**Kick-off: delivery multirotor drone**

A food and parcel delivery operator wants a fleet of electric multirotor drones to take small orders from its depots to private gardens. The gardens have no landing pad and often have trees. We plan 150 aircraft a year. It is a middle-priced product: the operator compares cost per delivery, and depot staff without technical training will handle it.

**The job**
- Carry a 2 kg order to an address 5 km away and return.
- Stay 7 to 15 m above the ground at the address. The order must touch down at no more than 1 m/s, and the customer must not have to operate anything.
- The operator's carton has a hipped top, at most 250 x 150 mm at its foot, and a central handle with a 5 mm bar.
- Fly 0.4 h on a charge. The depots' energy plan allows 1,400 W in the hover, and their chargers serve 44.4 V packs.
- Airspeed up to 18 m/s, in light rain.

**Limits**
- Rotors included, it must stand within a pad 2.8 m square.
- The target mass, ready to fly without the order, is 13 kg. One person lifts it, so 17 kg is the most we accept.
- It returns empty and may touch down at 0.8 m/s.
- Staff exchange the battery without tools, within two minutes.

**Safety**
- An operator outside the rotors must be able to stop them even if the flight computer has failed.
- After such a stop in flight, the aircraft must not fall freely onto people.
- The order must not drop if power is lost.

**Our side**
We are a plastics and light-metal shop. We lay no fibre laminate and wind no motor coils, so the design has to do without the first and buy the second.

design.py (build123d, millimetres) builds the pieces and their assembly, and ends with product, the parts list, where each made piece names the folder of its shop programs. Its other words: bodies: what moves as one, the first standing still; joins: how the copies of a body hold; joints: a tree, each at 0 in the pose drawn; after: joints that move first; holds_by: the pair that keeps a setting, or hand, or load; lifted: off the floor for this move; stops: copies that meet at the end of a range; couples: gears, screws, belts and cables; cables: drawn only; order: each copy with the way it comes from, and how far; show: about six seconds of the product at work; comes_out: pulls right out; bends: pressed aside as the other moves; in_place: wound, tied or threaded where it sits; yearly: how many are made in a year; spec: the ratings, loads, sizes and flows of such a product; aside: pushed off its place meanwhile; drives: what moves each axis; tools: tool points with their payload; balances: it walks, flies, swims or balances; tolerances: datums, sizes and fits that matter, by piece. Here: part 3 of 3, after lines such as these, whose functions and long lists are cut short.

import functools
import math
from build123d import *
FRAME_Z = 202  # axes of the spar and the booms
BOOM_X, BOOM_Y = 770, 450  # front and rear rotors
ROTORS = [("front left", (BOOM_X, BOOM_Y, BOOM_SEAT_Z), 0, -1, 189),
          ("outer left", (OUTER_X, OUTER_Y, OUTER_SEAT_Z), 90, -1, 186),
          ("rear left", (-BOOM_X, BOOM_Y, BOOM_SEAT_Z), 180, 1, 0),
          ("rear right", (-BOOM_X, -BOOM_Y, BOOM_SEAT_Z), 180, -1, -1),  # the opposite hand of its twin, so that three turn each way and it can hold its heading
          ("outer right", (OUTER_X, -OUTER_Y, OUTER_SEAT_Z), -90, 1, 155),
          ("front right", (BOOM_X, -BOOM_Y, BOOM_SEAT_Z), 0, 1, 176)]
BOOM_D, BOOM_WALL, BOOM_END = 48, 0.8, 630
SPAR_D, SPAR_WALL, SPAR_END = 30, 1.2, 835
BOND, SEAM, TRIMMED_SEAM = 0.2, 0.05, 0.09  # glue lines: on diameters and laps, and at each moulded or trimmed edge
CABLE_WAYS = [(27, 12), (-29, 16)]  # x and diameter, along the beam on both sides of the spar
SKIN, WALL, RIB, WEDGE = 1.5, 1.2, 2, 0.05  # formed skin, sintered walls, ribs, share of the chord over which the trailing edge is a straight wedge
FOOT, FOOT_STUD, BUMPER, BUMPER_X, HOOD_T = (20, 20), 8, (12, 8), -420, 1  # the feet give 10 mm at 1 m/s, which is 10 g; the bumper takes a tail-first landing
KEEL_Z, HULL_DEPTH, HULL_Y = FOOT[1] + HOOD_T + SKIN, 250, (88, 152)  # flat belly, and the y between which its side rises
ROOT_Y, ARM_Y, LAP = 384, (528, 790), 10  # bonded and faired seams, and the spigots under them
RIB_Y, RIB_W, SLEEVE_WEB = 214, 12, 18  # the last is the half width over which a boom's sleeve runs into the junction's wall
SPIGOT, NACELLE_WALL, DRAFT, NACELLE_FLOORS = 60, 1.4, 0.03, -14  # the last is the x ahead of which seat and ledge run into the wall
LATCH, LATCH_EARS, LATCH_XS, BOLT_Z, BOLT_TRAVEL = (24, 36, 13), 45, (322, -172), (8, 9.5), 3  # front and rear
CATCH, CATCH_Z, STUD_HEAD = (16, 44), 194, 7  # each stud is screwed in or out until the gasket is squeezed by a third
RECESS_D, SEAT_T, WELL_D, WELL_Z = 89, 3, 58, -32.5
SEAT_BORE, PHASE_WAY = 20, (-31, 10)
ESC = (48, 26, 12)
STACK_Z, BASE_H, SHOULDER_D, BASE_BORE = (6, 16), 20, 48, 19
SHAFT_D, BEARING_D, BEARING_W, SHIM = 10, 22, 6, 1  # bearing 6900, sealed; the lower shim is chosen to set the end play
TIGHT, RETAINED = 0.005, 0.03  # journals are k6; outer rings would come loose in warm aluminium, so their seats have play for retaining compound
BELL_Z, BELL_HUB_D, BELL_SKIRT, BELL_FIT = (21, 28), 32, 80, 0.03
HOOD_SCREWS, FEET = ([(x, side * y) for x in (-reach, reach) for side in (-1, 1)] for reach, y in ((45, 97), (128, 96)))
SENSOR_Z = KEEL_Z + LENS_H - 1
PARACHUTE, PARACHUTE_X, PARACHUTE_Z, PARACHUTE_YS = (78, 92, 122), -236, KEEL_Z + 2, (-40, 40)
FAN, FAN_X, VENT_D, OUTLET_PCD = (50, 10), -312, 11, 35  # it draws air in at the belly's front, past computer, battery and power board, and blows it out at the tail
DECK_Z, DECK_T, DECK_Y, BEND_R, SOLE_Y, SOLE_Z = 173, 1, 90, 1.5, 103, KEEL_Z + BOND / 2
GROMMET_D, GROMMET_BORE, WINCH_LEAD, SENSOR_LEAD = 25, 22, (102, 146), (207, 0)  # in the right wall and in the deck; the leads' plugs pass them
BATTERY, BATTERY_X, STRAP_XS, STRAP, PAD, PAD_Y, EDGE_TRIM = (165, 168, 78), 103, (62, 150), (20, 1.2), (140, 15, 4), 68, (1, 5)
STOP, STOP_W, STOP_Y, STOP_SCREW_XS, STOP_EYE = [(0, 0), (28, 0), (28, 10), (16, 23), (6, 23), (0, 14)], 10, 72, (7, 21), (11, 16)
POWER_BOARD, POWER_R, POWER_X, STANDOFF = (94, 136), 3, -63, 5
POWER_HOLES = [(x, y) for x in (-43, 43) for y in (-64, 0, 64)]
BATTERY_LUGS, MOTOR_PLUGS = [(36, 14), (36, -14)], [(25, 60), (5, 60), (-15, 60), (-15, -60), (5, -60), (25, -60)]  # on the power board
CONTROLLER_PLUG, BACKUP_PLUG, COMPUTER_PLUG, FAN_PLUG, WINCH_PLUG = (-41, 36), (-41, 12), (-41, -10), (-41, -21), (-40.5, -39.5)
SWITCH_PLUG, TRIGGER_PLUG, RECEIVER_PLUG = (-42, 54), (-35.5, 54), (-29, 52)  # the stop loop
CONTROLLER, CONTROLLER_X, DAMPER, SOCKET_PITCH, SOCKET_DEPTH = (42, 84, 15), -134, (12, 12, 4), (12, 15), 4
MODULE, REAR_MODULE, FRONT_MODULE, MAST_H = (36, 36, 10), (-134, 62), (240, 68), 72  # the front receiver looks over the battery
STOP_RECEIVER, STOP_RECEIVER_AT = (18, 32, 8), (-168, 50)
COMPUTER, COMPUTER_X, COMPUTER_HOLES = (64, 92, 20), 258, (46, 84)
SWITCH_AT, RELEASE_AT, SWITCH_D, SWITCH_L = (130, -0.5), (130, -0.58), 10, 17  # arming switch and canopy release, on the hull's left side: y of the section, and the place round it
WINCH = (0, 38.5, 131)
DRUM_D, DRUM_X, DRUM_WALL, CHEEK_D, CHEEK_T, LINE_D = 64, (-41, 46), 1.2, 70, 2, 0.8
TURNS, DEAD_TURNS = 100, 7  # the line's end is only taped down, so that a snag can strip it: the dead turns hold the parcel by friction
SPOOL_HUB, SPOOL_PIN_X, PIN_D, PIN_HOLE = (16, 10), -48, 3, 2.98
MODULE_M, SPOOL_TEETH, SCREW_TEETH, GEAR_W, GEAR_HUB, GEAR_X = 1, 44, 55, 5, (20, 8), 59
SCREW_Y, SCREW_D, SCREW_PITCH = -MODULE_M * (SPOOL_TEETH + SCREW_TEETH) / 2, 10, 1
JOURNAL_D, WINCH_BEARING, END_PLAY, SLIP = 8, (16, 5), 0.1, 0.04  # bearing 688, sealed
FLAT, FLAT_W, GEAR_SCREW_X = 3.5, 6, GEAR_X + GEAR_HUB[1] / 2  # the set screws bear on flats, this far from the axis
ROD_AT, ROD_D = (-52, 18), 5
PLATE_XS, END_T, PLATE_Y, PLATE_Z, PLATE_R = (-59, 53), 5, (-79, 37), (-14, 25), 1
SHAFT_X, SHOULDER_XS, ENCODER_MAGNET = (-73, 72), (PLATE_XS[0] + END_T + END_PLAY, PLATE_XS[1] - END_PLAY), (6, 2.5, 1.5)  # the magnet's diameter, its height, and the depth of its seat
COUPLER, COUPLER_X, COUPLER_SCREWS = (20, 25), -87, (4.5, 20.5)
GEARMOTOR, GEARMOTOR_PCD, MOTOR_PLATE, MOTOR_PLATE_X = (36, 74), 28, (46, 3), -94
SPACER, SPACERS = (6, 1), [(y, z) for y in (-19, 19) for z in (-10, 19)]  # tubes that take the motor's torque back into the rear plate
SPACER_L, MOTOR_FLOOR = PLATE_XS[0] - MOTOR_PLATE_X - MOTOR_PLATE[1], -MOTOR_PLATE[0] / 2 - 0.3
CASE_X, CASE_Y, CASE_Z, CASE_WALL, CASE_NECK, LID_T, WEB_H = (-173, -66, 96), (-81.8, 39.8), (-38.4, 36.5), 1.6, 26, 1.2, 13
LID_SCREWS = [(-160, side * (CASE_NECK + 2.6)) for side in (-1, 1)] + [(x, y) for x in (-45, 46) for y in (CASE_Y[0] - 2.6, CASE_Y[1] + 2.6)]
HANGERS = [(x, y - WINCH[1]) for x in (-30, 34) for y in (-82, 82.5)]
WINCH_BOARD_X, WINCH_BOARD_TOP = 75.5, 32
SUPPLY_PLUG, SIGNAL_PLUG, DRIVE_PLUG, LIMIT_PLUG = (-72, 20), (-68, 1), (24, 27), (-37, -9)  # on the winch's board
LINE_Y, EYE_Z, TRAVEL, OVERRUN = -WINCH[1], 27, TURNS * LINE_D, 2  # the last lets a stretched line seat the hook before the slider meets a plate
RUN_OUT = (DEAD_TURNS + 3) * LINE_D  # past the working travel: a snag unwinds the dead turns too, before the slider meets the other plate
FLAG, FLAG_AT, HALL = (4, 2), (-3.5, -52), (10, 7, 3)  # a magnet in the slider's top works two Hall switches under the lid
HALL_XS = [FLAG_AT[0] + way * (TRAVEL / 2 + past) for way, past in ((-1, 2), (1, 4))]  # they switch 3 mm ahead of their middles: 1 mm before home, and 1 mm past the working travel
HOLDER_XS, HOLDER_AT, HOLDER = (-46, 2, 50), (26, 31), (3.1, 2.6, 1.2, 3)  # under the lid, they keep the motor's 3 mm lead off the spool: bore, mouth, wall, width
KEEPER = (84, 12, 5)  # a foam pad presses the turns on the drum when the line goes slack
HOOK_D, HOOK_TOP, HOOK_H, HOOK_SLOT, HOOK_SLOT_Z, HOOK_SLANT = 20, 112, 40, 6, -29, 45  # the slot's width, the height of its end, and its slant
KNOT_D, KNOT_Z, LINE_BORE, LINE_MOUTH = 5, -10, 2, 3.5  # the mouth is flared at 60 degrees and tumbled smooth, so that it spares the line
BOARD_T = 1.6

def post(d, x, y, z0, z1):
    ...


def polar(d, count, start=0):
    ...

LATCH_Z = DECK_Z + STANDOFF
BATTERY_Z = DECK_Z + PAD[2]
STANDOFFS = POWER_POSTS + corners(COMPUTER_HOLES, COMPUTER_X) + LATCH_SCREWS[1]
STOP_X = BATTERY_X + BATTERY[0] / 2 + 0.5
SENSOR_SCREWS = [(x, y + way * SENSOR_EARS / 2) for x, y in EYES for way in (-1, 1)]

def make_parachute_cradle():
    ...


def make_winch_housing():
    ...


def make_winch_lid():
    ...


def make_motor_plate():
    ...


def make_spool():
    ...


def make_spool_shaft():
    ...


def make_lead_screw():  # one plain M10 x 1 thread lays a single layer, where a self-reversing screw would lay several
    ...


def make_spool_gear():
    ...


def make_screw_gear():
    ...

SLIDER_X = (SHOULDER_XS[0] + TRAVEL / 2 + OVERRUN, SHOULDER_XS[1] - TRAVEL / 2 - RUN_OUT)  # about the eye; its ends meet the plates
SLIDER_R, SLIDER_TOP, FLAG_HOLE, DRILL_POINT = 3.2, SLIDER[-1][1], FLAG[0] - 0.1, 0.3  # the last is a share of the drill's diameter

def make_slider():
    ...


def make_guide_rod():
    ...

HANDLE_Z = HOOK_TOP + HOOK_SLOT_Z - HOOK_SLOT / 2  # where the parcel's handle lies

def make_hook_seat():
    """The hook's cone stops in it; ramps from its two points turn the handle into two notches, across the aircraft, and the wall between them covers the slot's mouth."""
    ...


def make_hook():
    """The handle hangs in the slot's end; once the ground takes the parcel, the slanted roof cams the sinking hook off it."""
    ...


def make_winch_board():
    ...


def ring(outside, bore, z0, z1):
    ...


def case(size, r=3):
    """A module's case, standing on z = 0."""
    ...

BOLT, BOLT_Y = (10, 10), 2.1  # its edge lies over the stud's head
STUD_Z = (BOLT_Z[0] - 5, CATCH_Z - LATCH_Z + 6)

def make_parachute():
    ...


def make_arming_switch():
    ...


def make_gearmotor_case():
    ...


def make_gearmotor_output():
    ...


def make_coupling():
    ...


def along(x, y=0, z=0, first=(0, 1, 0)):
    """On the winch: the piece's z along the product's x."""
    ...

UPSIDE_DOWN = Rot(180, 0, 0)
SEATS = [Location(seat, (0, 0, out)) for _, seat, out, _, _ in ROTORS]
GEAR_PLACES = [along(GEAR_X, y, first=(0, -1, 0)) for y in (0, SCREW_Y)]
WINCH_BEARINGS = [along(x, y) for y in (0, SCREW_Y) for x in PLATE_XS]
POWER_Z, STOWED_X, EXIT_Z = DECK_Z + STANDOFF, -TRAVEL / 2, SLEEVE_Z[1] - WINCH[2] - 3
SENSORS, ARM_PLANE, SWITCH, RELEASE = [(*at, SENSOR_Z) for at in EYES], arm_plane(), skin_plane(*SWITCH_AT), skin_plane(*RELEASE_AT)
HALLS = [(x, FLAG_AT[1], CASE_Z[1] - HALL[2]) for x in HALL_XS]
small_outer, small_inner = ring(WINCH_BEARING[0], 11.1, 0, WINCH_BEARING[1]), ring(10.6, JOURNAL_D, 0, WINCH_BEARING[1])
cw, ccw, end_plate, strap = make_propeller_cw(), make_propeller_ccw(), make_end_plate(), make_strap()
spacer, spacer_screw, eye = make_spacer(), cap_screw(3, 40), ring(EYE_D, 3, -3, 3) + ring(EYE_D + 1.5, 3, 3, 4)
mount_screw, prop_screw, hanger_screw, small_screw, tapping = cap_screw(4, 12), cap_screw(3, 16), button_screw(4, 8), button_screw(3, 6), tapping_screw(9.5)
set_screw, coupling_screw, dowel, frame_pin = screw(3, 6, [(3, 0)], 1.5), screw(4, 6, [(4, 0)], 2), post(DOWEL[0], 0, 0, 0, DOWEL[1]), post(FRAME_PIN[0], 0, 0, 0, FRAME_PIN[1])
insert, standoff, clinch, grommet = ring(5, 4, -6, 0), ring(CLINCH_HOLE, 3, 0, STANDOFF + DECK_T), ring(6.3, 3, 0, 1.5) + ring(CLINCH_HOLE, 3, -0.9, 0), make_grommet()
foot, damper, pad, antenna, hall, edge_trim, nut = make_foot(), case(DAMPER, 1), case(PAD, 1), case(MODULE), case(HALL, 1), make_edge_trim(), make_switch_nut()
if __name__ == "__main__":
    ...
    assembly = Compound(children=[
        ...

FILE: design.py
        *[Location((*at, SENSOR_Z + 2)) * tapping for at in SENSOR_SCREWS],  # Sensor screw
        SWITCH.location * make_arming_switch(),  # Arming switch-1
        *[plane.location * Pos(0, 0, -SKIN - SEAM) * UPSIDE_DOWN * nut for plane in (SWITCH, RELEASE)],  # Switch nut
        Location((PARACHUTE_X, 0, PARACHUTE_Z)) * make_parachute_cradle(),  # Parachute cradle-1
        Location((PARACHUTE_X, 0, PARACHUTE_Z)) * make_parachute(),  # Parachute-1
        *[Location((PARACHUTE_X, y, KEEL_Z - SKIN)) * UPSIDE_DOWN * mount_screw for y in PARACHUTE_YS],  # Parachute screw, nylon patch
        Location(WINCH) * make_winch_housing(),  # Winch housing-1
        Location(WINCH) * make_winch_lid(),  # Winch lid-1
        *[Location(WINCH) * Pos(*at) * hall for at in HALLS],  # Hall switch
        Location(WINCH) * Pos(sum(DRUM_X) / 2, 0, CASE_Z[0] + CASE_WALL) * case(KEEPER, 1),  # Line keeper-1
        *[Location(WINCH) * Pos(*at, CASE_Z[1] + LID_T) * tapping for at in LID_SCREWS],  # Lid screw
        *[Location((x, y + WINCH[1], DECK_Z - DECK_T)) * insert for x, y in HANGERS],  # Hanger insert
        *[Location((x, y + WINCH[1], DECK_Z)) * hanger_screw for x, y in HANGERS],  # Hanger screw, nylon patch
        *[along(x) * end_plate for x in PLATE_XS],  # End plate
        *[place * small_outer for place in WINCH_BEARINGS],  # Winch bearing outer
        *[place * small_inner for place in WINCH_BEARINGS],  # Winch bearing inner
        along(MOTOR_PLATE_X) * make_motor_plate(),  # Motor plate-1
        along(MOTOR_PLATE_X) * make_gearmotor_case(),  # Winch motor-1
        along(MOTOR_PLATE_X) * make_gearmotor_output(),  # Winch motor output-1
        *[along(MOTOR_PLATE_X + MOTOR_PLATE[1], *at) * small_screw for at in polar(GEARMOTOR_PCD, 4, 45)],  # Winch motor screw, thread lock
        *[along(PLATE_XS[0] - SPACER_L, *at) * spacer for at in SPACERS],  # Spacer
        *[along(MOTOR_PLATE_X, *at) * UPSIDE_DOWN * spacer_screw for at in SPACERS],  # Spacer screw, thread lock
        along(COUPLER_X) * make_coupling(),  # Coupling-1
        *[Location(WINCH) * Pos(COUPLER_X + x, 0, FLAT + 6) * coupling_screw for x in COUPLER_SCREWS],  # Coupling screw, thread lock
        along(0) * make_spool_shaft(),  # Spool shaft-1
        along(0) * make_spool(),  # Spool-1
        Location(WINCH) * Pos(SPOOL_PIN_X, 0, -SPOOL_HUB[0] / 2) * post(PIN_D, 0, 0, 0, SPOOL_HUB[0]),  # Spool pin-1
        along(0) * ring(DRUM_D + 2 * LINE_D, DRUM_D, -TRAVEL / 2, TRAVEL / 2 + DEAD_TURNS * LINE_D),  # Tether-1
        along(SHAFT_X[1] - ENCODER_MAGNET[2]) * post(ENCODER_MAGNET[0], 0, 0, 0, ENCODER_MAGNET[1]),  # Encoder magnet-1
        GEAR_PLACES[0] * make_spool_gear(),  # Spool gear-1
        GEAR_PLACES[1] * make_screw_gear(),  # Screw gear-1
        *[Location(WINCH) * Pos(GEAR_SCREW_X, y, FLAT + 6) * set_screw for y in (0, SCREW_Y)],  # Set screw, nylon patch
        along(0, SCREW_Y) * make_lead_screw(),  # Lead screw-1
        along(PLATE_XS[0], *ROD_AT) * make_guide_rod(),  # Guide rod-1
        along(STOWED_X) * make_slider(),  # Slider-1
        Location(WINCH) * Pos(STOWED_X + FLAG_AT[0], FLAG_AT[1], SLIDER_TOP - FLAG[1]) * post(FLAG[0], 0, 0, 0, FLAG[1]),  # Slider magnet-1
        *[Location(WINCH) * Pos(x, LINE_Y, z) * eye for x, z in ((STOWED_X, EYE_Z), (0, EXIT_Z))],  # Line eye
        along(WINCH_BOARD_X) * make_winch_board(),  # Winch board-1
        Location() * make_hook_seat(),  # Hook seat-1
        Location((0, 0, HOOK_TOP)) * make_hook(),  # Hook-1
    ])


# ======== Product ========

def made(folder, material, finish, **more):
    return {"folder": folder, "material": material, "finish": finish, **more}


def unit(name, material, finish, grams, **more):
    return {"bought": name, "material": material, "finish": finish, "grams": grams, **more}


def copies(name, count, k=0):
    """The k-th set of so many copies."""
    return [f"{name}-{k * count + n + 1}" for n in range(count)]


def put(names, way=None, travel=0):
    return {"put": [names] if isinstance(names, str) else names, **({"from": list(way), "travel": travel} if way else {})}


def bearing(name, n):
    return [f"{name} outer-{n}", f"{name} inner-{n}"]


def lead(d, points, finish="black rubber"):
    """A cable on the frame; a point may carry its direction, or it takes that from its neighbours."""
    places = [Vector(p[:3]) for p in points]
    ways = [Vector(p[3:]) if p[3:] else (places[min(k + 1, len(points) - 1)] - at).normalized() + (at - places[max(k - 1, 0)]).normalized() if 0 < k < len(points) - 1 else places[k or 1] - places[k - 1 if k else 0]
            for k, (p, at) in enumerate(zip(points, places))]
    return {"d": d, "finish": finish, "through": [["frame", list(at), list(way.normalized())] for at, way in zip(places, ways)]}


UP, DOWN, FORE, AFT, LEFT, RIGHT = (0, 0, 1), (0, 0, -1), (1, 0, 0), (-1, 0, 0), (0, 1, 0), (0, -1, 0)
SHELL, BLACK = "white paint", "black anodised aluminium"  # each piece is painted with its bond faces masked; the seams are faired and touched up after bonding
PROPELLERS = [f"Propeller {'CW' if rotor[3] < 0 else 'CCW'}-{[r[3] for r in ROTORS[:k + 1]].count(rotor[3])}" for k, rotor in enumerate(ROTORS)]
GEARMOTOR_NAME = "planetary gear motor 24 V 40 W, 14:1, 36 mm, with power-off brake 0.2 N m"
LATCH_NAME = "electric slide-bolt latch 5 V 2 W, 300 N, with return spring, ejector and cable release"
STRIPS = ["Nose strip", *[f"{name} strip {side}" for name in ("Shoulder", "Wing") for side in ("left", "right")]]
LATCH_JOINTS = ("front latch", "rear latch")
LINE_RATIO = math.pi * (DRUM_D + LINE_D) / 360


def on_power_board(at, height):
    return POWER_X + at[0], at[1], POWER_Z + BOARD_T + height


def socket(column, row):
    return CONTROLLER_X + column * SOCKET_PITCH[0], row * SOCKET_PITCH[1], DECK_Z + DAMPER[2] + CONTROLLER[2] - SOCKET_DEPTH


def in_winch(x, y, z):
    return WINCH[0] + x, WINCH[1] + y, WINCH[2] + z


def at_seat(k, *point):
    return tuple((SEATS[k] * Pos(*point)).position)


def harness(k, dx, dz):
    """The way from the pod's side to rotor k's speed controller, set off by dx and dz from the middle of the cable way."""
    (x, y, _), side = ROTORS[k][1], 1 if k < 3 else -1
    way, z, out = CABLE_WAYS[x < 0][0] + dx, FRAME_Z + dz, (0, side, 0)
    points = [(way, side * at, z, *out) for at in (RIB_Y - 20, ROOT_Y, BOOM_Y - 24)]
    if abs(y) == BOOM_Y:
        ahead = (math.copysign(1, x), 0, 0)
        points += [(way + ahead[0] * 24, y, z, *ahead), (x - ahead[0] * 90, y, z, *ahead)]
    else:
        points += [(way, side * (SPAR_END + 2), z, *out)]
    return points + [(*at_seat(k, -ESC[0] / 2, 2 * dx, WELL_Z + 7), *(Vector(at_seat(k, 1, 0, 0)) - Vector(at_seat(k, 0, 0, 0))))]


def rotor_cables(k):
    side, column = (1, 1 - k) if k < 3 else (-1, k - 4)
    plug, pin, dz = on_power_board(MOTOR_PLUGS[k], 14), socket(column, 2 * side), (3.2, -3.2, 0)[column + 1]
    over = [(-20, side * 96, 225), (12, side * 122, 224)] if column > 0 else [(plug[0] + 10, side * 92, 215)]
    phases = [lead(3.6, [(*at_seat(k, x - 16, y, WELL_Z + 8), *UP), *[(*at_seat(k, x + PHASE_WAY[0], y, z), *UP) for z in (-SEAT_T, STACK_Z[0] - 2.8)]]) for x, y in polar(4.3, 3, 180)]
    return [lead(6, [(*plug, *UP), *over, *harness(k, -1.5, dz)], "red rubber"),
            lead(2.5, [(*pin, *UP), (pin[0] + 14, side * 42, 207), (-92, side * 76, 208), *[(x, y + side * 6, z) for x, y, z in over], *harness(k, 3.5, dz / 2)]), *phases]


def to_nose(column, row, z, *rest):
    """From a socket of the flight controller, under the spar and past the battery."""
    pin = socket(column, row)
    return [(*pin, *UP), (pin[0] + 8, pin[1] + 14, 210), (-100, 78, 200), (-50, 97, z, *FORE), (176, 97, z, *FORE), *rest]


def to_winch(start, dz, plug, depth):
    """Over the deck's edge, along the right wall and in through its grommet."""
    x, z = WINCH_LEAD[0], WINCH_LEAD[1] + dz
    return [*start, (-68, -96, 182), (-40, -102, z + 10), (x - 18, -106, z, *FORE), (x, -DECK_Y, z, *LEFT),
            *[(*in_winch(WINCH_BOARD_X + BOARD_T + 4, at, plug[1]), *LEFT) for at in (CASE_Y[0] - 4, plug[0] + depth)]]


def from_parachute(side, z):
    """From a socket in the side of its trigger."""
    return [(PARACHUTE_X + 10, side * PARACHUTE[1] / 2, z, 0, side, 0), (PARACHUTE_X + 24, side * 64, z + 22)]


def to_latch(k, side):
    """Into the side of the front (0) or rear (1) latch: its release from the left, its lead from the right."""
    x = LATCH_XS[k] - 7
    way = [(-20, 114, 160), (FEET[2][0], 114, 162), (262, 100, 176), (x - 8, 58, LATCH_Z + 8)] if k == 0 else [(x, 72, LATCH_Z + 9)]
    return [*[(at[0], side * at[1], at[2]) for at in way], (x, side * LATCH[1] / 2, LATCH_Z + 8, 0, -side, 0)]


def bridle(side):
    """One side's two legs lie slack in the hatch, over all leads: one is hitched round the spar, the other to a battery stop."""
    def run(y):
        return [(PARACHUTE_X + 24, side * (y - 12), PACK_TOP, *UP), (-196, side * y, 186), (CONTROLLER_X, side * y, 220), (-70, side * (y + 6), 240)]
    hitch = [(x, side * (52 - k / 2), FRAME_Z + z) for k, (x, z) in enumerate(polar(SPAR_D + 4, 8, 135)[::-1])]
    eye = STOP_X + STOP_EYE[0], DECK_Z + STOP_EYE[1]
    return [[*run(34), (-20, side * 52, 225), *hitch],
            [*run(38), (-16, side * 78, 246), (30, side * 92, 246), (170, side * 92, 232), (eye[0], side * 94, eye[1] + 14), *[(eye[0], side * (STOP_Y + y), eye[1], 0, -side, 0) for y in (7, -7)]]]


LINE = [["frame", in_winch(STOWED_X, 0, DRUM_D / 2 + LINE_D), RIGHT], ["slider", in_winch(STOWED_X, LINE_Y, EYE_Z + 2), DOWN], ["slider", in_winch(STOWED_X, LINE_Y, EYE_Z - 3), DOWN],
        ["frame", in_winch(0, LINE_Y, EXIT_Z + 3), DOWN], ["hook", (0, 0, HOOK_TOP + KNOT_Z), DOWN]]  # a stopper knot lies in the hook's cross hole
PACK_TOP = PARACHUTE_Z + PARACHUTE[2]
LANYARD = [["canopy", (LATCH_XS[1], 13, CATCH_Z + 6), AFT],  # the thrown canopy stays with the parachute; its slack lies on the pack
           *lead(1.5, [(-204, 13, 186), *[(PARACHUTE_X - 12 + x, y, PACK_TOP + 10 - k / 3) for k, (x, y) in enumerate(polar(40, 6, 90) * 2)], (PARACHUTE_X - 12, 0, PACK_TOP, *DOWN)])["through"]]
COMPUTER_Z, PLUG_X, PLUG_Z = POWER_Z + 10, BATTERY_X - BATTERY[0] / 2 - 14, BATTERY_Z + 60
RELEASE_END = (*RELEASE.from_local_coords((0, 0, -SWITCH_L)), *-RELEASE.z_dir)


def motor_steps(k):
    """Each bearing is pressed on by its inner ring, and its outer ring slips into the base."""
    n, clip = k + 1, Vector(AFT).rotate(Axis.Z, ROTORS[k][4])
    return [{"group": f"bell {n}", "steps": [put(f"Motor bell-{n}"), put(f"Motor shaft-{n}", UP, 35), put(f"Motor rotor-{n}", DOWN, 25), put(f"Shim washer-{2 * n}", DOWN, 28), put(bearing("Motor bearing", 2 * n), DOWN, 28)]},
            {"group": f"motor {n}", "steps": [put(f"Motor base-{n}"), put(f"Motor stator-{n}", UP, 20), put(f"@bell {n}", UP, 30), put(bearing("Motor bearing", 2 * n - 1), DOWN, 14),
                                              put(f"Shim washer-{2 * n - 1}", DOWN, 6), put(f"E-clip-{n}", clip, 14)]},
            put(f"@motor {n}", UP, 20), put(f"Backing plate-{n}", DOWN, 40), put(copies("Mount screw, thread lock", 4, k), DOWN, 45),
            {"group": f"controller {n}", "steps": [put(f"Cooling cover-{n}"), put(f"Speed controller-{n}", UP, 10)]},
            put(f"@controller {n}", DOWN, 25), put(copies("Cover screw", 3, k), DOWN, 15)]


def with_inserts(piece, inserts, way=DOWN, travel=8):
    """A piece with its inserts or sleeves, which are set on the bench."""
    return {"group": piece.lower(), "steps": [put(piece), put(inserts, way, travel)]}


def fitted(piece, inserts, way, travel):
    return [with_inserts(piece, inserts), put(f"@{piece.lower()}", way, travel)]


def arm_steps(n, side, way):
    return [put(f"Root rib {side}-1", way, SPAR_END - RIB_Y + 10), {"group": f"{side} boom", "steps": [put(f"Boom-{n}"), put(f"Junction {side}-1", FORE, BOOM_END + 130)]},
            put(f"@{side} boom", way, SPAR_END - ROOT_Y + 20), put(f"Tip {side}-1", way, SPAR_END - ARM_Y[1] + 20), put(copies("Frame pin", 2, n - 1), FORE, 25),
            {"group": f"{side} arm", "steps": [put(f"Arm bottom-{n}"), put(f"Arm strip-{n}", ARM_PLANE.z_dir, 15)]}, put(f"@{side} arm", -ARM_PLANE.z_dir, 40), put(f"Arm top-{n}", ARM_PLANE.z_dir, 30)]


def nacelle_steps(n, way):
    return [{"group": f"nacelle {n}", "steps": [put(f"Nacelle bottom-{n}"), put(f"Nacelle top-{n}", UP, 10)]}, put(f"@nacelle {n}", way, SPIGOT + 5), put(f"Nacelle dowel-{n}", DOWN, 10)]


def spin(turns):
    return {name: hand * 360 * turns for name, _, _, hand, _ in ROTORS}


product = {
    "name": "Six-rotor delivery drone",
    "yearly": 150,
    "pieces": {
        **{name: made(name.lower().replace(" ", "_"), material, finish) for material, finish, names in (
            ("ASA", SHELL, ("Upper skin", "Lower skin", "Arm top", "Arm bottom")),
            ("ASA", "white plastic", ("Hood",)),
            ("PA6-GF30", SHELL, ("Nacelle top", "Nacelle bottom")),
            ("PA12", SHELL, ("Junction left", "Junction right", "Tip left", "Tip right", "Leg")),
            ("PA12", "white plastic", ("Root rib left", "Root rib right", *STRIPS, "Arm strip", "Spar saddle", "Foot post", "Battery stop", "Antenna mast")),
            ("PA12", "white plastic", ("Front catch", "Rear catch", "Latch post", "Sensor cradle", "Parachute cradle", "Winch lid", "Hook seat"))) for name in names},
        "Winch housing": made("winch_housing", "PC-ABS", "white plastic"),
        "Chassis": made("chassis", "aluminium 5052-H32", "aluminium"),
        "Canopy": made("canopy", "ASA", "#a9c3de paint"),
        "Boom": made("boom", "aluminium 6061-T6", SHELL),
        "Spar": made("spar", "aluminium 6061-T6", "aluminium"),
        "Motor base": made("motor_base", "aluminium 6061-T6", BLACK),
        "Motor bell": made("motor_bell", "aluminium 6061-T6", BLACK),
        "Motor shaft": made("motor_shaft", "stainless steel 303", "stainless steel"),
        "Propeller CW": made("propeller_cw", "PA6-GF30", "white plastic"),
        "Propeller CCW": made("propeller_ccw", "PA6-GF30", "white plastic"),
        "Backing plate": made("backing_plate", "aluminium 6061-T6", "aluminium"),
        "Cooling cover": made("cooling_cover", "aluminium 6061-T6", SHELL),
        "End plate": made("end_plate", "aluminium 6061-T6", "aluminium"),
        "Motor plate": made("motor_plate", "aluminium 6061-T6", "aluminium"),
        "Spacer": made("spacer", "aluminium 6061-T6", "aluminium"),
        "Spool": made("spool", "aluminium 6061-T6", "aluminium"),
        "Spool shaft": made("spool_shaft", "aluminium 7075-T6", "aluminium"),
        "Lead screw": made("lead_screw", "aluminium 7075-T6", "aluminium", threads=[{"male": True, "d": SCREW_D, "pitch": SCREW_PITCH, "from": [0, 0, SHOULDER_XS[0]], "to": [0, 0, SHOULDER_XS[1]]}]),
        "Slider": made("slider", "acetal (POM)", "white plastic", threads=[{"male": False, "d": SCREW_D, "pitch": SCREW_PITCH, "from": [SCREW_Y, 0, SLIDER_X[0]], "to": [SCREW_Y, 0, SLIDER_X[1]]}]),
        "Spool gear": made("spool_gear", "aluminium 7075-T6", "aluminium"),
        "Screw gear": made("screw_gear", "acetal (POM)", "white plastic"),
        "Guide rod": made("guide_rod", "stainless steel 303", "stainless steel"),
        "Hook": made("hook", "stainless steel 303", "stainless steel"),
        "Power board": made("power_board", "FR4", "green plastic"),
        "Winch board": made("winch_board", "FR4", "green plastic"),
        "Motor stator": unit("frameless outrunner motor 7610, 24 slots, 28 poles, 44 V 600 W, 50 rpm/V", "steel", "copper", 150),
        "Motor rotor": unit("frameless outrunner motor 7610, 24 slots, 28 poles, 44 V 600 W, 50 rpm/V", "steel", "blackened steel", 80),
        "Motor bearing outer": {"bought": "BEARING 6900"}, "Motor bearing inner": {"bought": "BEARING 6900"},
        "Winch bearing outer": {"bought": "BEARING 688"}, "Winch bearing inner": {"bought": "BEARING 688"},
        "Shim washer": unit("shim washer 10 x 13 x 1", "steel", "steel", 0.4),
        "E-clip": {"bought": "DIN6799 8"},
        "Hub screw, thread lock": {"bought": "ISO4762 M3x16", "finish": "blackened steel"},

        "Mount screw, thread lock": {"bought": "ISO4762 M4x12"}, "Parachute screw, nylon patch": {"bought": "ISO4762 M4x12"}, "Spacer screw, thread lock": {"bought": "ISO4762 M3x40"},
        **{f"{name} screw": {"bought": "TAPPING 2.9x9.5"} for name in ("Cover", "Lid", "Sensor", "Front latch")},
        **{name: {"bought": "ISO7380 M3x6"} for name in ("Board screw, thread lock", "Computer screw, thread lock", "Hood screw, nylon patch", "Winch motor screw, thread lock", "Rear latch screw, thread lock")},
        **{f"{name} screw, nylon patch": {"bought": "ISO7380 M4x8"} for name in ("Hanger", "Saddle", "Stop")},
        **{f"{name} insert": {"bought": "INSERT M4x6"} for name in ("Hanger", "Saddle", "Stop", "Foot", "Catch", "Leg")},
        "Saddle dowel": {"bought": "ISO2338 3x8"}, "Nacelle dowel": {"bought": "ISO2338 3x8"}, "Frame pin": {"bought": "ISO2338 3x20"},
        "Hub sleeve": unit("knurled headed compression limiter for M3, 5 x 11", "aluminium", BLACK, 0.35),
        "Standoff": {"bought": "STANDOFF M3x6"}, "Clinch nut": {"bought": "CLINCH M3"},
        "Set screw, nylon patch": {"bought": "ISO4026 M3x6"}, "Coupling screw, thread lock": {"bought": "ISO4026 M4x6"}, "Spool pin": {"bought": "ISO2338 3x16"},
        "Slider magnet": {"bought": "MAGNET 4x2"}, "Encoder magnet": {"bought": "MAGNET 6x2.5"},  # the encoder's is magnetised across its diameter
        "Foot": unit("rubber buffer 20 x 20, 45 Shore A, with stud M4 x 8", "rubber", "black rubber", 9, threads=[{"male": True, "d": 4, "pitch": 0.7, "from": [0, 0, 0], "to": [0, 0, FOOT_STUD]}]),
        "Tail bumper": {"bought": "FOOT 12x8"},
        "Canopy latch": unit(LATCH_NAME, "plastic", "black plastic", 21), "Canopy latch bolt": unit(LATCH_NAME, "steel", "steel", 1),
        "Latch stud, nylon patch": unit("mushroom-head latch stud M4 x 19 with hexagon socket and nylon patch", "steel", "steel", 2.4, threads=[{"male": True, "d": 4, "pitch": 0.7, "from": [0, 0, STUD_Z[1] - 10], "to": [0, 0, STUD_Z[1]]}]),
        "Canopy release": unit("pull knob for two Bowden cables, bush M10 x 0.75", "plastic", "black plastic", 5, threads=[{"male": True, "d": SWITCH_D, "pitch": 0.75, "from": [0, 0, 0], "to": [0, 0, 5 - SWITCH_L]}]),
        "Edge trim": unit("edge trim 5 x 3 for 1 mm sheet, 21 long", "PVC", "black plastic", 0.3),
        "Line keeper": unit("self-adhesive soft foam pad with slip face 84 x 12 x 5", "foam", "grey rubber", 0.5),
        "Hall switch": unit("potted Hall switch 3.3 V with open drain", "plastic", "black plastic", 0.6),
        "Fan": unit("axial fan 50 x 50 x 10, 5 V 1 W", "plastic", "black plastic", 16),
        "Stop receiver": unit("flight termination receiver 5 V 0.3 W with relay contact 30 V 1 A", "plastic", "black plastic", 12),
        "Grommet": unit("cable grommet 25 x 22 for 1 mm sheet", "rubber", "black rubber", 0.5),
        "Battery pad": unit("self-adhesive non-slip pad 140 x 15 x 4", "foam", "black rubber", 3),
        "Arming switch": unit("latching push-button panel switch 30 V 1 A, bush M10 x 0.75", "plastic", "black plastic", 5, threads=[{"male": True, "d": SWITCH_D, "pitch": 0.75, "from": [0, 0, 0], "to": [0, 0, 5 - SWITCH_L]}]),
        "Switch nut": {"bought": "ISO4035 M10x0.75"},
        "Canopy gasket": unit("self-adhesive very soft polyurethane foam tape 4 x 1.2, 7 kPa at a third", "foam", "grey rubber", 2),
        "Speed controller": unit("potted brushless speed controller 12S 50 V 40 A with sockets and opto-isolated input", "aluminium", "black plastic", 40),
        "Battery": unit("lithium-ion battery pack 12S3P 44.4 V 15 Ah, 200 Wh/kg, 100 A, with protection board, thermistor, current monitor and 150 A fuse", "plastic", "dark grey plastic", 3300),
        "Battery strap": unit("hook-and-loop battery strap 20 x 600", "fabric", "black fabric", 12, flexible=True),
        "Damper": unit("self-adhesive gel damper pad 12 x 12 x 4", "silicone", "grey rubber", 0.6),
        "Flight controller": unit("flight controller 5 V 3 W with inertial sensors and barometer", "plastic", "black plastic", 55),
        "Satellite antenna": unit("satellite receiver with patch antenna and compass 5 V 0.5 W", "plastic", "black plastic", 22),  # the front one's compass is used: it stands on a mast, 250 mm from the power leads
        "Telemetry radio": unit("telemetry radio 900 MHz 5 V 1 W", "plastic", "black plastic", 18),
        "Cellular modem": unit("cellular modem 5 V 2 W", "plastic", "black plastic", 20),
        "Mission computer": unit("mission computer 5 V 7 W with heat sink", "aluminium", BLACK, 120),
        "Camera": unit("camera module 5 V 1 W", "plastic", "black plastic", 20),
        "Rangefinder": unit("laser rangefinder 5 V 0.5 W", "plastic", "black plastic", 20),
        "Parachute": unit("parachute for 18 kg with launcher, and a trigger with its own cell, a fall sensor with 12 V arming input, a break contact and a 5 V release output", "plastic", "orange plastic", 520, threads=[{"male": False, "d": 4, "pitch": 0.7, "from": [0, y, 0], "to": [0, y, 10]} for y in PARACHUTE_YS]),
        "Winch motor": unit(GEARMOTOR_NAME, "steel", "steel", 310, threads=[{"male": False, "d": 3, "pitch": 0.5, "from": [*at, 0], "to": [*at, -6]} for at in polar(GEARMOTOR_PCD, 4, 45)]),
        "Winch motor output": unit(GEARMOTOR_NAME, "steel", "steel", 10),
        "Coupling": unit("jaw coupling 20 x 25, 5 N m, bores 8, for set screws", "aluminium", "aluminium", 17,
                         threads=[{"male": False, "d": 4, "pitch": 0.7, "from": [0, COUPLER[0] / 2, z], "to": [0, JOURNAL_D / 2, z]} for z in COUPLER_SCREWS]),
        "Tether": unit("braided polyethylene line 0.8 mm, 22 m", "HDPE", "yellow plastic", 9, flexible=True),
        "Line eye": unit("flanged ceramic eyelet 6 x 3 x 7", "ceramic", "white ceramic", 0.5),
    },
    "bodies": {
        "frame": ["Chassis-1"],
        **{f"{name} rotor": [f"Motor {part}-{k + 1}" for part in ("bell", "rotor", "shaft")] + [f"E-clip-{k + 1}", PROPELLERS[k]] + copies("Motor bearing inner", 2, k) + copies("Shim washer", 2, k)
           + copies("Hub sleeve", 4, k) + copies("Hub screw, thread lock", 4, k)
           for k, (name, *_) in enumerate(ROTORS)},
        "spool": ["Spool shaft-1", "Spool-1", "Spool pin-1", "Tether-1", "Encoder magnet-1", "Spool gear-1", "Set screw, nylon patch-1", "Coupling-1", *copies("Coupling screw, thread lock", 2), "Winch motor output-1", *copies("Winch bearing inner", 2)],
        "lead screw": ["Lead screw-1", "Screw gear-1", "Set screw, nylon patch-2", *copies("Winch bearing inner", 2, 1)],
        "slider": ["Slider-1", "Line eye-1", "Slider magnet-1"],
        "hook": ["Hook-1"],
        "canopy": ["Canopy-1", "Front catch-1", "Rear catch-1", *copies("Catch insert", 2), *copies("Latch stud, nylon patch", 2)],
        **{f"{name} bolt": [f"Canopy latch bolt-{n}"] for n, name in enumerate(LATCH_JOINTS, 1)},
    },
    "joins": [
        *[[*pair, "glue"] for side, n in (("left", 1), ("right", 2)) for pair in (
            *[(f"{name} {side}-1", "Spar-1") for name in ("Root rib", "Junction", "Tip")], (f"Spar saddle-{n}", "Spar-1"), (f"Junction {side}-1", f"Boom-{n}"), (f"Arm top-{n}", f"Arm bottom-{n}"),
            *[(f"{name} {side}-1", half) for name in ("Root rib", "Junction") for half in ("Upper skin-1", "Lower skin-1")],
            *[(f"{name} {side}-1", half) for name in ("Junction", "Tip") for half in (f"Arm top-{n}", f"Arm bottom-{n}")],
            *[(f"Arm strip-{n}", f"Arm {half}-{n}") for half in ("top", "bottom")],
            (f"Saddle dowel-{n}", f"Spar saddle-{n}"), (f"Frame pin-{2 * n - 1}", f"Junction {side}-1"), (f"Frame pin-{2 * n}", f"Tip {side}-1"))],
        *[[*pair, "glue"] for n in range(1, 5) for pair in ((f"Nacelle top-{n}", f"Nacelle bottom-{n}"), (f"Nacelle dowel-{n}", f"Nacelle bottom-{n}"), *[(f"Nacelle {half}-{n}", f"Boom-{(n + 1) // 2}") for half in ("top", "bottom")])],
        *[[*pair, "glue"] for pair in (
            ("Upper skin-1", "Lower skin-1"), ("Chassis-1", "Lower skin-1"), ("Canopy gasket-1", "Upper skin-1"), ("Front catch-1", "Canopy-1"), ("Rear catch-1", "Canopy-1"),
            ("Sensor cradle-1", "Lower skin-1"), ("Parachute cradle-1", "Lower skin-1"), ("Latch post-1", "Lower skin-1"), ("Fan-1", "Lower skin-1"), ("Tail bumper-1", "Lower skin-1"),
            ("Hook seat-1", "Winch housing-1"), ("Line eye-2", "Hook seat-1"), ("Encoder magnet-1", "Spool shaft-1"), ("Guide rod-1", "End plate-1"), ("Guide rod-1", "End plate-2"))],
        *[[f"{name}-1", half, "glue"] for name in STRIPS for half in ("Upper skin-1", "Lower skin-1")],
        *[[name, other, "glue"] for name in copies("Foot post", 4) for other in ("Chassis-1", "Lower skin-1")],
        *[[name, "Winch lid-1", "glue"] for name in copies("Hall switch", 2)], ["Line keeper-1", "Winch housing-1", "glue"], ["Satellite antenna-2", "Antenna mast-1", "glue"],
        *[[name, "Chassis-1", "glue"] for name in [*copies("Damper", 4), *copies("Battery pad", 2), *copies("Edge trim", 4), "Satellite antenna-1", "Antenna mast-1", "Stop receiver-1", "Telemetry radio-1", "Cellular modem-1"]],  # by adhesive tape, as are gasket, fan and bumper
        *[[name, "Flight controller-1", "glue"] for name in copies("Damper", 4)],
        *[[name, "Battery-1", "tie"] for name in copies("Battery strap", 2)],  # each also loops through two windows of the chassis, and closes by hook and loop
        *[[name, "Chassis-1", "press"] for name in copies("Standoff", len(STANDOFFS)) + copies("Clinch nut", len(HOOD_SCREWS))],
        *[[name, "Chassis-1", "snap"] for name in copies("Grommet", 2)],
        *[[f"Saddle insert-{k + 1}", f"Spar saddle-{k % 2 + 1}", "press"] for k in range(4)],  # all inserts are melted in
        *[[name, "Winch housing-1", "press"] for name in copies("Hanger insert", 4)],
        *[join for k in range(4) for join in ([f"Stop insert-{k + 1}", f"Battery stop-{k % 2 + 1}", "press"], [f"Foot insert-{k + 1}", f"Foot post-{k + 1}", "press"])],
        ["Catch insert-1", "Front catch-1", "press"], ["Catch insert-2", "Rear catch-1", "press"],
        *[join for n in range(1, 5) for join in ([f"Leg-{n}", f"Boom-{1 + n % 2}", "glue"], [f"Leg insert-{n}", f"Leg-{n}", "press"])],
        *[[name, propeller, "press"] for k, propeller in enumerate(PROPELLERS) for name in copies("Hub sleeve", 4, k)],
        *[join for n in range(1, 7) for join in (
            [f"Motor stator-{n}", f"Motor base-{n}", "glue"], [f"Motor rotor-{n}", f"Motor bell-{n}", "glue"], [f"Motor shaft-{n}", f"Motor bell-{n}", "press"], [f"E-clip-{n}", f"Motor shaft-{n}", "snap"],
            [f"Speed controller-{n}", f"Cooling cover-{n}", "glue"],
            *[[f"Motor bearing {race}-{m}", f"Motor {seat}-{n}", how] for m in (2 * n - 1, 2 * n) for race, seat, how in (("outer", "base", "glue"), ("inner", "shaft", "press"))])],
        *[[f"Winch bearing outer-{k + 1}", f"End plate-{k % 2 + 1}", "glue"] for k in range(4)],
        *[[f"Winch bearing inner-{k + 1}", ("Spool shaft-1", "Lead screw-1")[k // 2], "press"] for k in range(4)],
        ["Line eye-1", "Slider-1", "press"], ["Spool pin-1", "Spool-1", "press"], ["Spool pin-1", "Spool shaft-1", "press"], ["Tether-1", "Spool-1", "linked"], ["Slider magnet-1", "Slider-1", "press"],
    ],
    "joints": [
        *[{"name": name, "type": "hinge", "on": "frame", "moves": f"{name} rotor", "at": list(seat), "axis": list(UP)} for name, seat, *_ in ROTORS],
        {"name": "winch", "type": "hinge", "on": "frame", "moves": "spool", "at": list(WINCH), "axis": list(FORE), "range": [0, 360 * TURNS], "lifted": True},
        {"name": "level wind", "type": "hinge", "on": "frame", "moves": "lead screw", "at": list(in_winch(0, SCREW_Y, 0)), "axis": list(FORE)},
        {"name": "line guide", "type": "slide", "on": "frame", "moves": "slider", "at": list(in_winch(STOWED_X, SCREW_Y, 0)), "axis": list(FORE), "range": [-OVERRUN, TRAVEL + RUN_OUT]},
        {"name": "tether", "type": "cord", "on": "frame", "moves": "hook", "at": LINE[3][1], "axis": list(DOWN), "range": [0, 360 * TURNS * LINE_RATIO], "lifted": True},
        *[{"name": name, "type": "slide", "on": "frame", "moves": f"{name} bolt", "at": [x, BOLT_Y, LATCH_Z + BOLT_Z[0]], "axis": list(LEFT), "range": [0, BOLT_TRAVEL], "holds_by": [f"Canopy latch bolt-{n}", f"Canopy latch-{n}"]}
          for n, (name, x) in enumerate(zip(LATCH_JOINTS, LATCH_XS), 1)],
        {"name": "canopy", "type": "slide", "on": "frame", "moves": "canopy", "at": [0, 0, CATCH_Z], "axis": list(UP), "range": [0, 150], "comes_out": True,
         "after": dict.fromkeys(LATCH_JOINTS, BOLT_TRAVEL), "holds_by": ["Latch stud, nylon patch-1", "Canopy latch bolt-1"]},
    ],
    "stops": [*[{"joint": "line guide", "at": at, "between": ["Slider-1", f"End plate-{n}"]} for n, at in ((1, -OVERRUN), (2, TRAVEL + RUN_OUT))],
              *[{"joint": name, "at": at, "between": [f"Canopy latch bolt-{n}", f"Canopy latch-{n}"]} for n, name in enumerate(LATCH_JOINTS, 1) for at in (0, BOLT_TRAVEL)]],
    "bends": [["Line keeper-1", "Tether-1"]],
    "couples": [
        {"follows": "level wind", "drive": "winch", "ratio": -SPOOL_TEETH / SCREW_TEETH, "between": ["Screw gear-1", "Spool gear-1"]},
        {"follows": "line guide", "drive": "level wind", "ratio": -SCREW_PITCH / 360, "between": ["Slider-1", "Lead screw-1"]},
        {"follows": "tether", "drive": "winch", "ratio": LINE_RATIO, "drum": "Spool-1"},
    ],
    "drives": [
        *[{"joint": name, "by": [f"Motor stator-{k + 1}", f"Motor rotor-{k + 1}"], "rated": 1.5, "peak": 2.6, "speed": 12900} for k, (name, *_) in enumerate(ROTORS)],
        {"joint": "winch", "by": ["Winch motor-1", "Winch motor output-1"], "rated": 0.9, "peak": 1.7, "speed": 1500, "brake": True},  # the peak is that of the bridge's limit, 2.9 A
    ],
    "tools": [{"on": "Hook-1", "at": [0, 0, HANDLE_Z], "payload_kg": 2}],
    "balances": True,
    "tolerances": {"Motor shaft": {"features": [{"at": [d / 2, 0, z], "size": "js6"} for d, z in ((SHAFT_D + TIGHT, BASE_H / 2), (SHAFT_D + BELL_FIT, sum(BELL_Z) / 2))]},
                   "Motor bell": {"features": [{"at": [0, 0, sum(BELL_Z) / 2], "size": "H7"}]},
                   **{name: {"features": [{"at": [(JOURNAL_D + TIGHT) / 2, 0, x + END_T / 2], "size": "js6"} for x in PLATE_XS]} for name in ("Spool shaft", "Lead screw")}},
    # Rails, none of them shown:
    #   44.4 V from the battery (its own 150 A fuse), 31 A in hover, 40 A rated, 90 A peak: two 8 AWG leads to the power board's lugs, and a data lead from its monitor and thermistor to the flight controller.
    #     Four MOSFETs on that board switch the rotors' common return. Each rotor: a 25 A fuse, a two-core 14 AWG lead from its XT30 plug to the socket of its 40 A speed controller (6.6 A rated, 15 A peak),
    #     three phase leads on to the stator, and a signal pair from the flight controller. The leads are laid before the skins close. The motors run without sensors and brake electrically.
    #   24 V 4 A from a fused step-down converter, by a three-core lead and a JST VH plug that fits no 5 V outlet: to the winch's board, whose H-bridge drives the gear motor (1.5 A rated, 2.9 A at most), whose MOSFET lifts the brake,
    #     and whose Zener diodes take what a sinking parcel gives back. A nine-core lead takes its three inputs, the spool's encoder, the motor's current and both Hall switches to the flight controller.
    #     The current tells the line's load: it falls when the parcel lands, and rises at a snag and when the parcel is drawn home. The far Hall switch also blocks the bridge's pay-out input.
    #   5 V 3 A, rail A, fused: flight controller, and through it the satellite receivers, the radio and the parachute's trigger line; the stop receiver.
    #   5 V 3 A, rail B, fused: the flight controller's second inlet, the fan and the mission computer, and through that the camera, the rangefinder and the modem.
    #   5 V from the parachute's own cell: both canopy latches. Its trigger opens the stop loop, then the latches, and then fires.
    #     Its fall sensor is live while the arming switch feeds the stop loop, and for 3 s after.
    #   Stop: a 12 V loop runs from the power board through the arming switch, the trigger's break contact and the stop receiver, whose transmitter the operator holds outside the rotors.
    #     Any of them turns the MOSFETs and the 24 V converter off without the flight controller, so that the rotors run down. It also opens the return of the brake's coil, the 24 V lead's third core,
    #     so that the brake falls in even while a sinking parcel keeps the rail up.
    # The first cables are the tether, the canopy's lanyard, the bridle's four legs and the two release cables. A lead of several cores is drawn as one cable, without its plugs
    "cables": [
        {"d": LINE_D, "finish": "yellow plastic", "through": LINE},
        {"d": 1.5, "finish": "orange plastic", "through": LANYARD},
        *[lead(3, leg, "orange plastic") for side in (1, -1) for leg in bridle(side)],
        lead(2, [RELEASE_END, (10, 106, 116), *to_latch(0, 1)[1:]]), lead(2, [RELEASE_END, (-30, 104, 120), (-104, 112, 160), (-150, 100, 180), *to_latch(1, 1)]),
        lead(2, [*from_parachute(-1, 95), (-170, -110, 150), *to_latch(0, -1)]), lead(2, [*from_parachute(-1, 110), (-200, -76, 172), *to_latch(1, -1)]),
        *[lead(6, [(PLUG_X, lug[1] * 0.7, PLUG_Z, *AFT), (*on_power_board(lug, 8), *DOWN)], finish) for lug, finish in zip(BATTERY_LUGS, ("red rubber", "black rubber"))],
        lead(3, [(PLUG_X, 0, PLUG_Z, *AFT), (-100, -8, 218), (*socket(0, -1), *DOWN)]),
        *[cable for k in range(6) for cable in rotor_cables(k)],
        *[lead(3, [(*on_power_board(plug, 7), *UP), ((POWER_X + plug[0] + socket(1, row)[0]) / 2, (plug[1] + socket(1, row)[1]) / 2, 208), (*socket(1, row), *DOWN)]) for plug, row in ((CONTROLLER_PLUG, 1), (BACKUP_PLUG, 0))],
        lead(3, [(*socket(-1, 1), *UP), (CONTROLLER_X - 8, 30, 212), (*REAR_MODULE, DECK_Z + MODULE[2], *DOWN)]),
        lead(3, [(*socket(-1, -1), *UP), (CONTROLLER_X - 8, -30, 212), (REAR_MODULE[0], -REAR_MODULE[1], DECK_Z + MODULE[2], *DOWN)]),
        lead(3, [*from_parachute(-1, 125), (-198, -50, 182), (-162, -24, 206), (*socket(-1, 0), *DOWN)]),
        lead(3, [*from_parachute(1, 125), (-198, 58, 180), (-150, 54, 200), (-114, 54, 206), (*on_power_board(TRIGGER_PLUG, 6), *DOWN)]),
        lead(3, [(*STOP_RECEIVER_AT, DECK_Z + STOP_RECEIVER[2], *UP), (-148, 48, 203), (-108, 50, 208), (*on_power_board(RECEIVER_PLUG, 6), *DOWN)]),
        lead(2, [(*on_power_board(FAN_PLUG, 7), *UP), (-120, -46, 206), (-170, -56, 194), (-204, -70, 168), (-250, -62, 90), (-292, -46, 36), (FAN_X + 16, -FAN[0] / 2, KEEL_Z + 5, *LEFT)]),
        lead(3, to_nose(0, 1, 183, (206, 100, 204), (206, 76, 236), (FRONT_MODULE[0] - MODULE[0] / 2, FRONT_MODULE[1], DECK_Z + MAST_H + 5, *FORE))),
        lead(3, to_nose(0, 0, 179, (246, 90, 184), (COMPUTER_X + 10, 62, COMPUTER_Z), (COMPUTER_X + 10, 35, COMPUTER_Z, *RIGHT))),
        lead(3, [(*on_power_board(SWITCH_PLUG, 6), *UP), (-104, 72, 203), (-96, 99, 178), (-66, 101, 136), (44, 99, 84), (*SWITCH.from_local_coords((0, 0, -SWITCH_L)), *SWITCH.z_dir)]),
        lead(3, [(*on_power_board(COMPUTER_PLUG, 7), *UP), (-98, -34, 208), (-92, -78, 200), (-46, -97, 183, *FORE), (176, -97, 183, *FORE), (246, -92, 186), (COMPUTER_X + 12, -62, COMPUTER_Z), (COMPUTER_X + 12, -35, COMPUTER_Z, *LEFT)]),
        lead(3, [(COMPUTER_X, -35, COMPUTER_Z + 4, *RIGHT), (FRONT_MODULE[0], -FRONT_MODULE[1], DECK_Z + MODULE[2], *DOWN)]),
        *[lead(3, [(COMPUTER_X - COMPUTER[0] / 2, y / 12, COMPUTER_Z + 2, *AFT), (SENSOR_LEAD[0], y / 12, DECK_Z, *DOWN), (x, y, z + height, *DOWN)]) for (x, y, z), height in zip(SENSORS, (18, 24))],
        lead(3, to_winch([(*on_power_board(WINCH_PLUG, 11), *UP), (-96, -66, 206)], 2.5, SUPPLY_PLUG, 6), "red rubber"),
        lead(3, to_winch([(*socket(1, -1), *UP), (-110, -44, 210), (-92, -74, 204)], -2.5, SIGNAL_PLUG, 2)),
        lead(1.5, [(*in_winch(HALL_XS[0] + HALL[0] / 2, FLAG_AT[1], CASE_Z[1] - 2), *FORE), (*in_winch(HALL_XS[1] - HALL[0] / 2, FLAG_AT[1], CASE_Z[1] - 2), *FORE)]),
        lead(2, [(*in_winch(HALL_XS[1] + HALL[0] / 2, FLAG_AT[1], CASE_Z[1] - 2.2), *FORE), (*in_winch(WINCH_BOARD_X + 3, LIMIT_PLUG[0], CASE_Z[1] - 2.2), *FORE),
                 *[(*in_winch(WINCH_BOARD_X + 16, LIMIT_PLUG[0], z), *DOWN) for z in (22, LIMIT_PLUG[1] + 8)], (*in_winch(WINCH_BOARD_X + BOARD_T + 6, *LIMIT_PLUG), *AFT)]),
        lead(3, [(*in_winch(WINCH_BOARD_X - 7, *DRIVE_PLUG), *AFT), *[(*in_winch(x, *HOLDER_AT), *AFT) for x in HOLDER_XS[::-1]], (*in_winch(-88, 0, 31), *AFT), in_winch(-135, 0, 30), (*in_winch(-160, 0, GEARMOTOR[0] / 2 - 2), *DOWN)]),
    ],
    "order": [
        put("Chassis-1"), put(copies("Standoff", len(STANDOFFS)), DOWN, 8), put(copies("Clinch nut", len(HOOD_SCREWS)), UP, 4), put("Grommet-1", RIGHT, 5), put("Grommet-2", UP, 5),
        put(copies("Edge trim", 4)[::2], RIGHT, 12), put(copies("Edge trim", 4)[1::2], LEFT, 12),
        *[step for n, (_, y) in enumerate(FEET, 1) for step in fitted(f"Foot post-{n}", f"Foot insert-{n}", LEFT if y > 0 else RIGHT, 10)],
        *[step for piece, name in (("Spar saddle", "Saddle"), ("Battery stop", "Stop")) for n in (1, 2) for step in fitted(f"{piece}-{n}", [f"{name} insert-{n}", f"{name} insert-{n + 2}"], UP, 10)],
        put(copies("Saddle screw, nylon patch", 4) + copies("Stop screw, nylon patch", 4), DOWN, 10), put("Spar-1", LEFT, SPAR_END + 100), put(copies("Saddle dowel", 2), FORE, 12),
        *arm_steps(1, "left", LEFT), *arm_steps(2, "right", RIGHT),
        {"group": "hull", "steps": [put("Lower skin-1"), put(["Sensor cradle-1", "Parachute cradle-1", "Latch post-1", "Fan-1", *[f"{name}-1" for name in STRIPS]], UP, 30),
                                    put(["Camera-1", "Rangefinder-1"], UP, 12), put(copies("Sensor screw", 4), UP, 12), put("Tail bumper-1", DOWN, 5),
                                    *[step for n, (name, plane) in enumerate((("Arming switch-1", SWITCH), ("Canopy release-1", RELEASE)), 1)
                                      for step in (put(name, plane.z_dir, SWITCH_L + 3), put(f"Switch nut-{n}", -plane.z_dir, SWITCH_L + 3))]]},
        put("@hull", DOWN, 220), put("Upper skin-1", UP, 200),
        *[step for n, way in enumerate((FORE, AFT, AFT, FORE), 1) for step in nacelle_steps(n, way)],
        *[step for n in range(1, 5) for step in fitted(f"Leg-{n}", f"Leg insert-{n}", DOWN, 40)],
        *[step for k in range(6) for step in motor_steps(k)],
        {"group": "spool", "steps": [put("Spool shaft-1"), put("Spool-1", AFT, 120), put("Spool pin-1", UP, 20), put("Encoder magnet-1", FORE, 5), {"put": ["Tether-1"], "in_place": "wound"}]},
        {"group": "level wind", "steps": [put("Slider-1"), put(["Line eye-1", "Slider magnet-1"], UP, 8), put("Lead screw-1", FORE, 60)]},
        {"group": "front plate", "steps": [put("End plate-2"), *[put(bearing("Winch bearing", n), FORE, 8) for n in (2, 4)]]},
        {"group": "gear motor", "steps": [put("Motor plate-1"), put(["Winch motor-1", "Winch motor output-1"], AFT, 20), put(copies("Winch motor screw, thread lock", 4), FORE, 20)]},
        {"group": "cassette", "steps": [put("End plate-1"), *[put(bearing("Winch bearing", n), AFT, 8) for n in (1, 3)], put("@spool", FORE, 22), put("@level wind", FORE, 10), put("Guide rod-1", FORE, 45), put("@front plate", FORE, 22),
                                        put("Spool gear-1", FORE, 16), put("Screw gear-1", FORE, 16), put(copies("Set screw, nylon patch", 2), UP, 8), put("Coupling-1", AFT, 14),
                                        put(copies("Spacer", 4), AFT, 5), put("@gear motor", AFT, 14), put(copies("Spacer screw, thread lock", 4), AFT, 42), put(copies("Coupling screw, thread lock", 2), UP, 8)]},
        {"group": "lid", "steps": [put("Winch lid-1"), put(copies("Hall switch", 2), DOWN, 8)]},
        {"group": "winch", "steps": [put("Winch housing-1"), put(copies("Hanger insert", 4), UP, 8), put("Hook seat-1", DOWN, 30), put("Line eye-2", UP, 8), put("Line keeper-1", UP, 75), put("@cassette", UP, 75),
                                     put("Winch board-1", UP, 55), put("@lid", UP, 15), put(copies("Lid screw", 6), UP, 12)]},
        {"put": ["@winch"], "path": [[0, 0, -5], [-(CASE_X[0] + CASE_X[2]) / 2, 0, 0], [0, 0, -170]]}, put(copies("Hanger screw, nylon patch", 4), UP, 12),
        put("Hood-1", DOWN, 90), put(copies("Hood screw, nylon patch", len(HOOD_SCREWS)), DOWN, 8), put(copies("Foot", 8), DOWN, 10), put("Hook-1", DOWN, 115),
        put("Power board-1", UP, 100), put(copies("Board screw, thread lock", len(POWER_HOLES)), UP, 10), put(copies("Damper", 4), UP, 60), put("Flight controller-1", UP, 70),
        put(["Satellite antenna-1", "Stop receiver-1", "Telemetry radio-1", "Cellular modem-1", "Mission computer-1"], UP, 100), put(copies("Computer screw, thread lock", 4), UP, 10),
        put("Antenna mast-1", UP, 100), put("Satellite antenna-2", UP, 50),
        put("Parachute-1", UP, 180), put(copies("Parachute screw, nylon patch", 2), DOWN, 14), put(copies("Battery pad", 2), UP, 100), put("Battery-1", UP, 110), {"put": copies("Battery strap", 2), "in_place": "threaded"},
        *[put([f"Canopy latch-{n}", f"Canopy latch bolt-{n}"], UP, 90) for n in (1, 2)], put(copies("Front latch screw", 2) + copies("Rear latch screw, thread lock", 2), UP, 12), put("Canopy gasket-1", UP, 150),
        {"group": "canopy", "steps": [put("Canopy-1"), *[step for n, name in enumerate(("Front catch-1", "Rear catch-1"), 1) for step in fitted(name, f"Catch insert-{n}", DOWN, 30)], put(copies("Latch stud, nylon patch", 2), DOWN, 8)]},
        {**put("@canopy", UP, 150), "aside": {name: [0, BOLT_TRAVEL, 0] for name in copies("Canopy latch bolt", 2)}},
        *[step for k, name in enumerate(PROPELLERS) for step in (with_inserts(name, copies("Hub sleeve", 4, k), UP, 16), put(f"@{name.lower()}", UP, 20))], put(copies("Hub screw, thread lock", 24), UP, 20),
    ],
    "show": [{"move": spin(2), "seconds": 1.5}, {"move": {**spin(7), "winch": 900}, "seconds": 2.5, "steady": True}, {"move": {**spin(11), "winch": 0}, "seconds": 2, "steady": True}],
    "spec": {"grams": 13000,
             "volts": 44.4, "watts": 1400, "run_hours": 0.4},
}
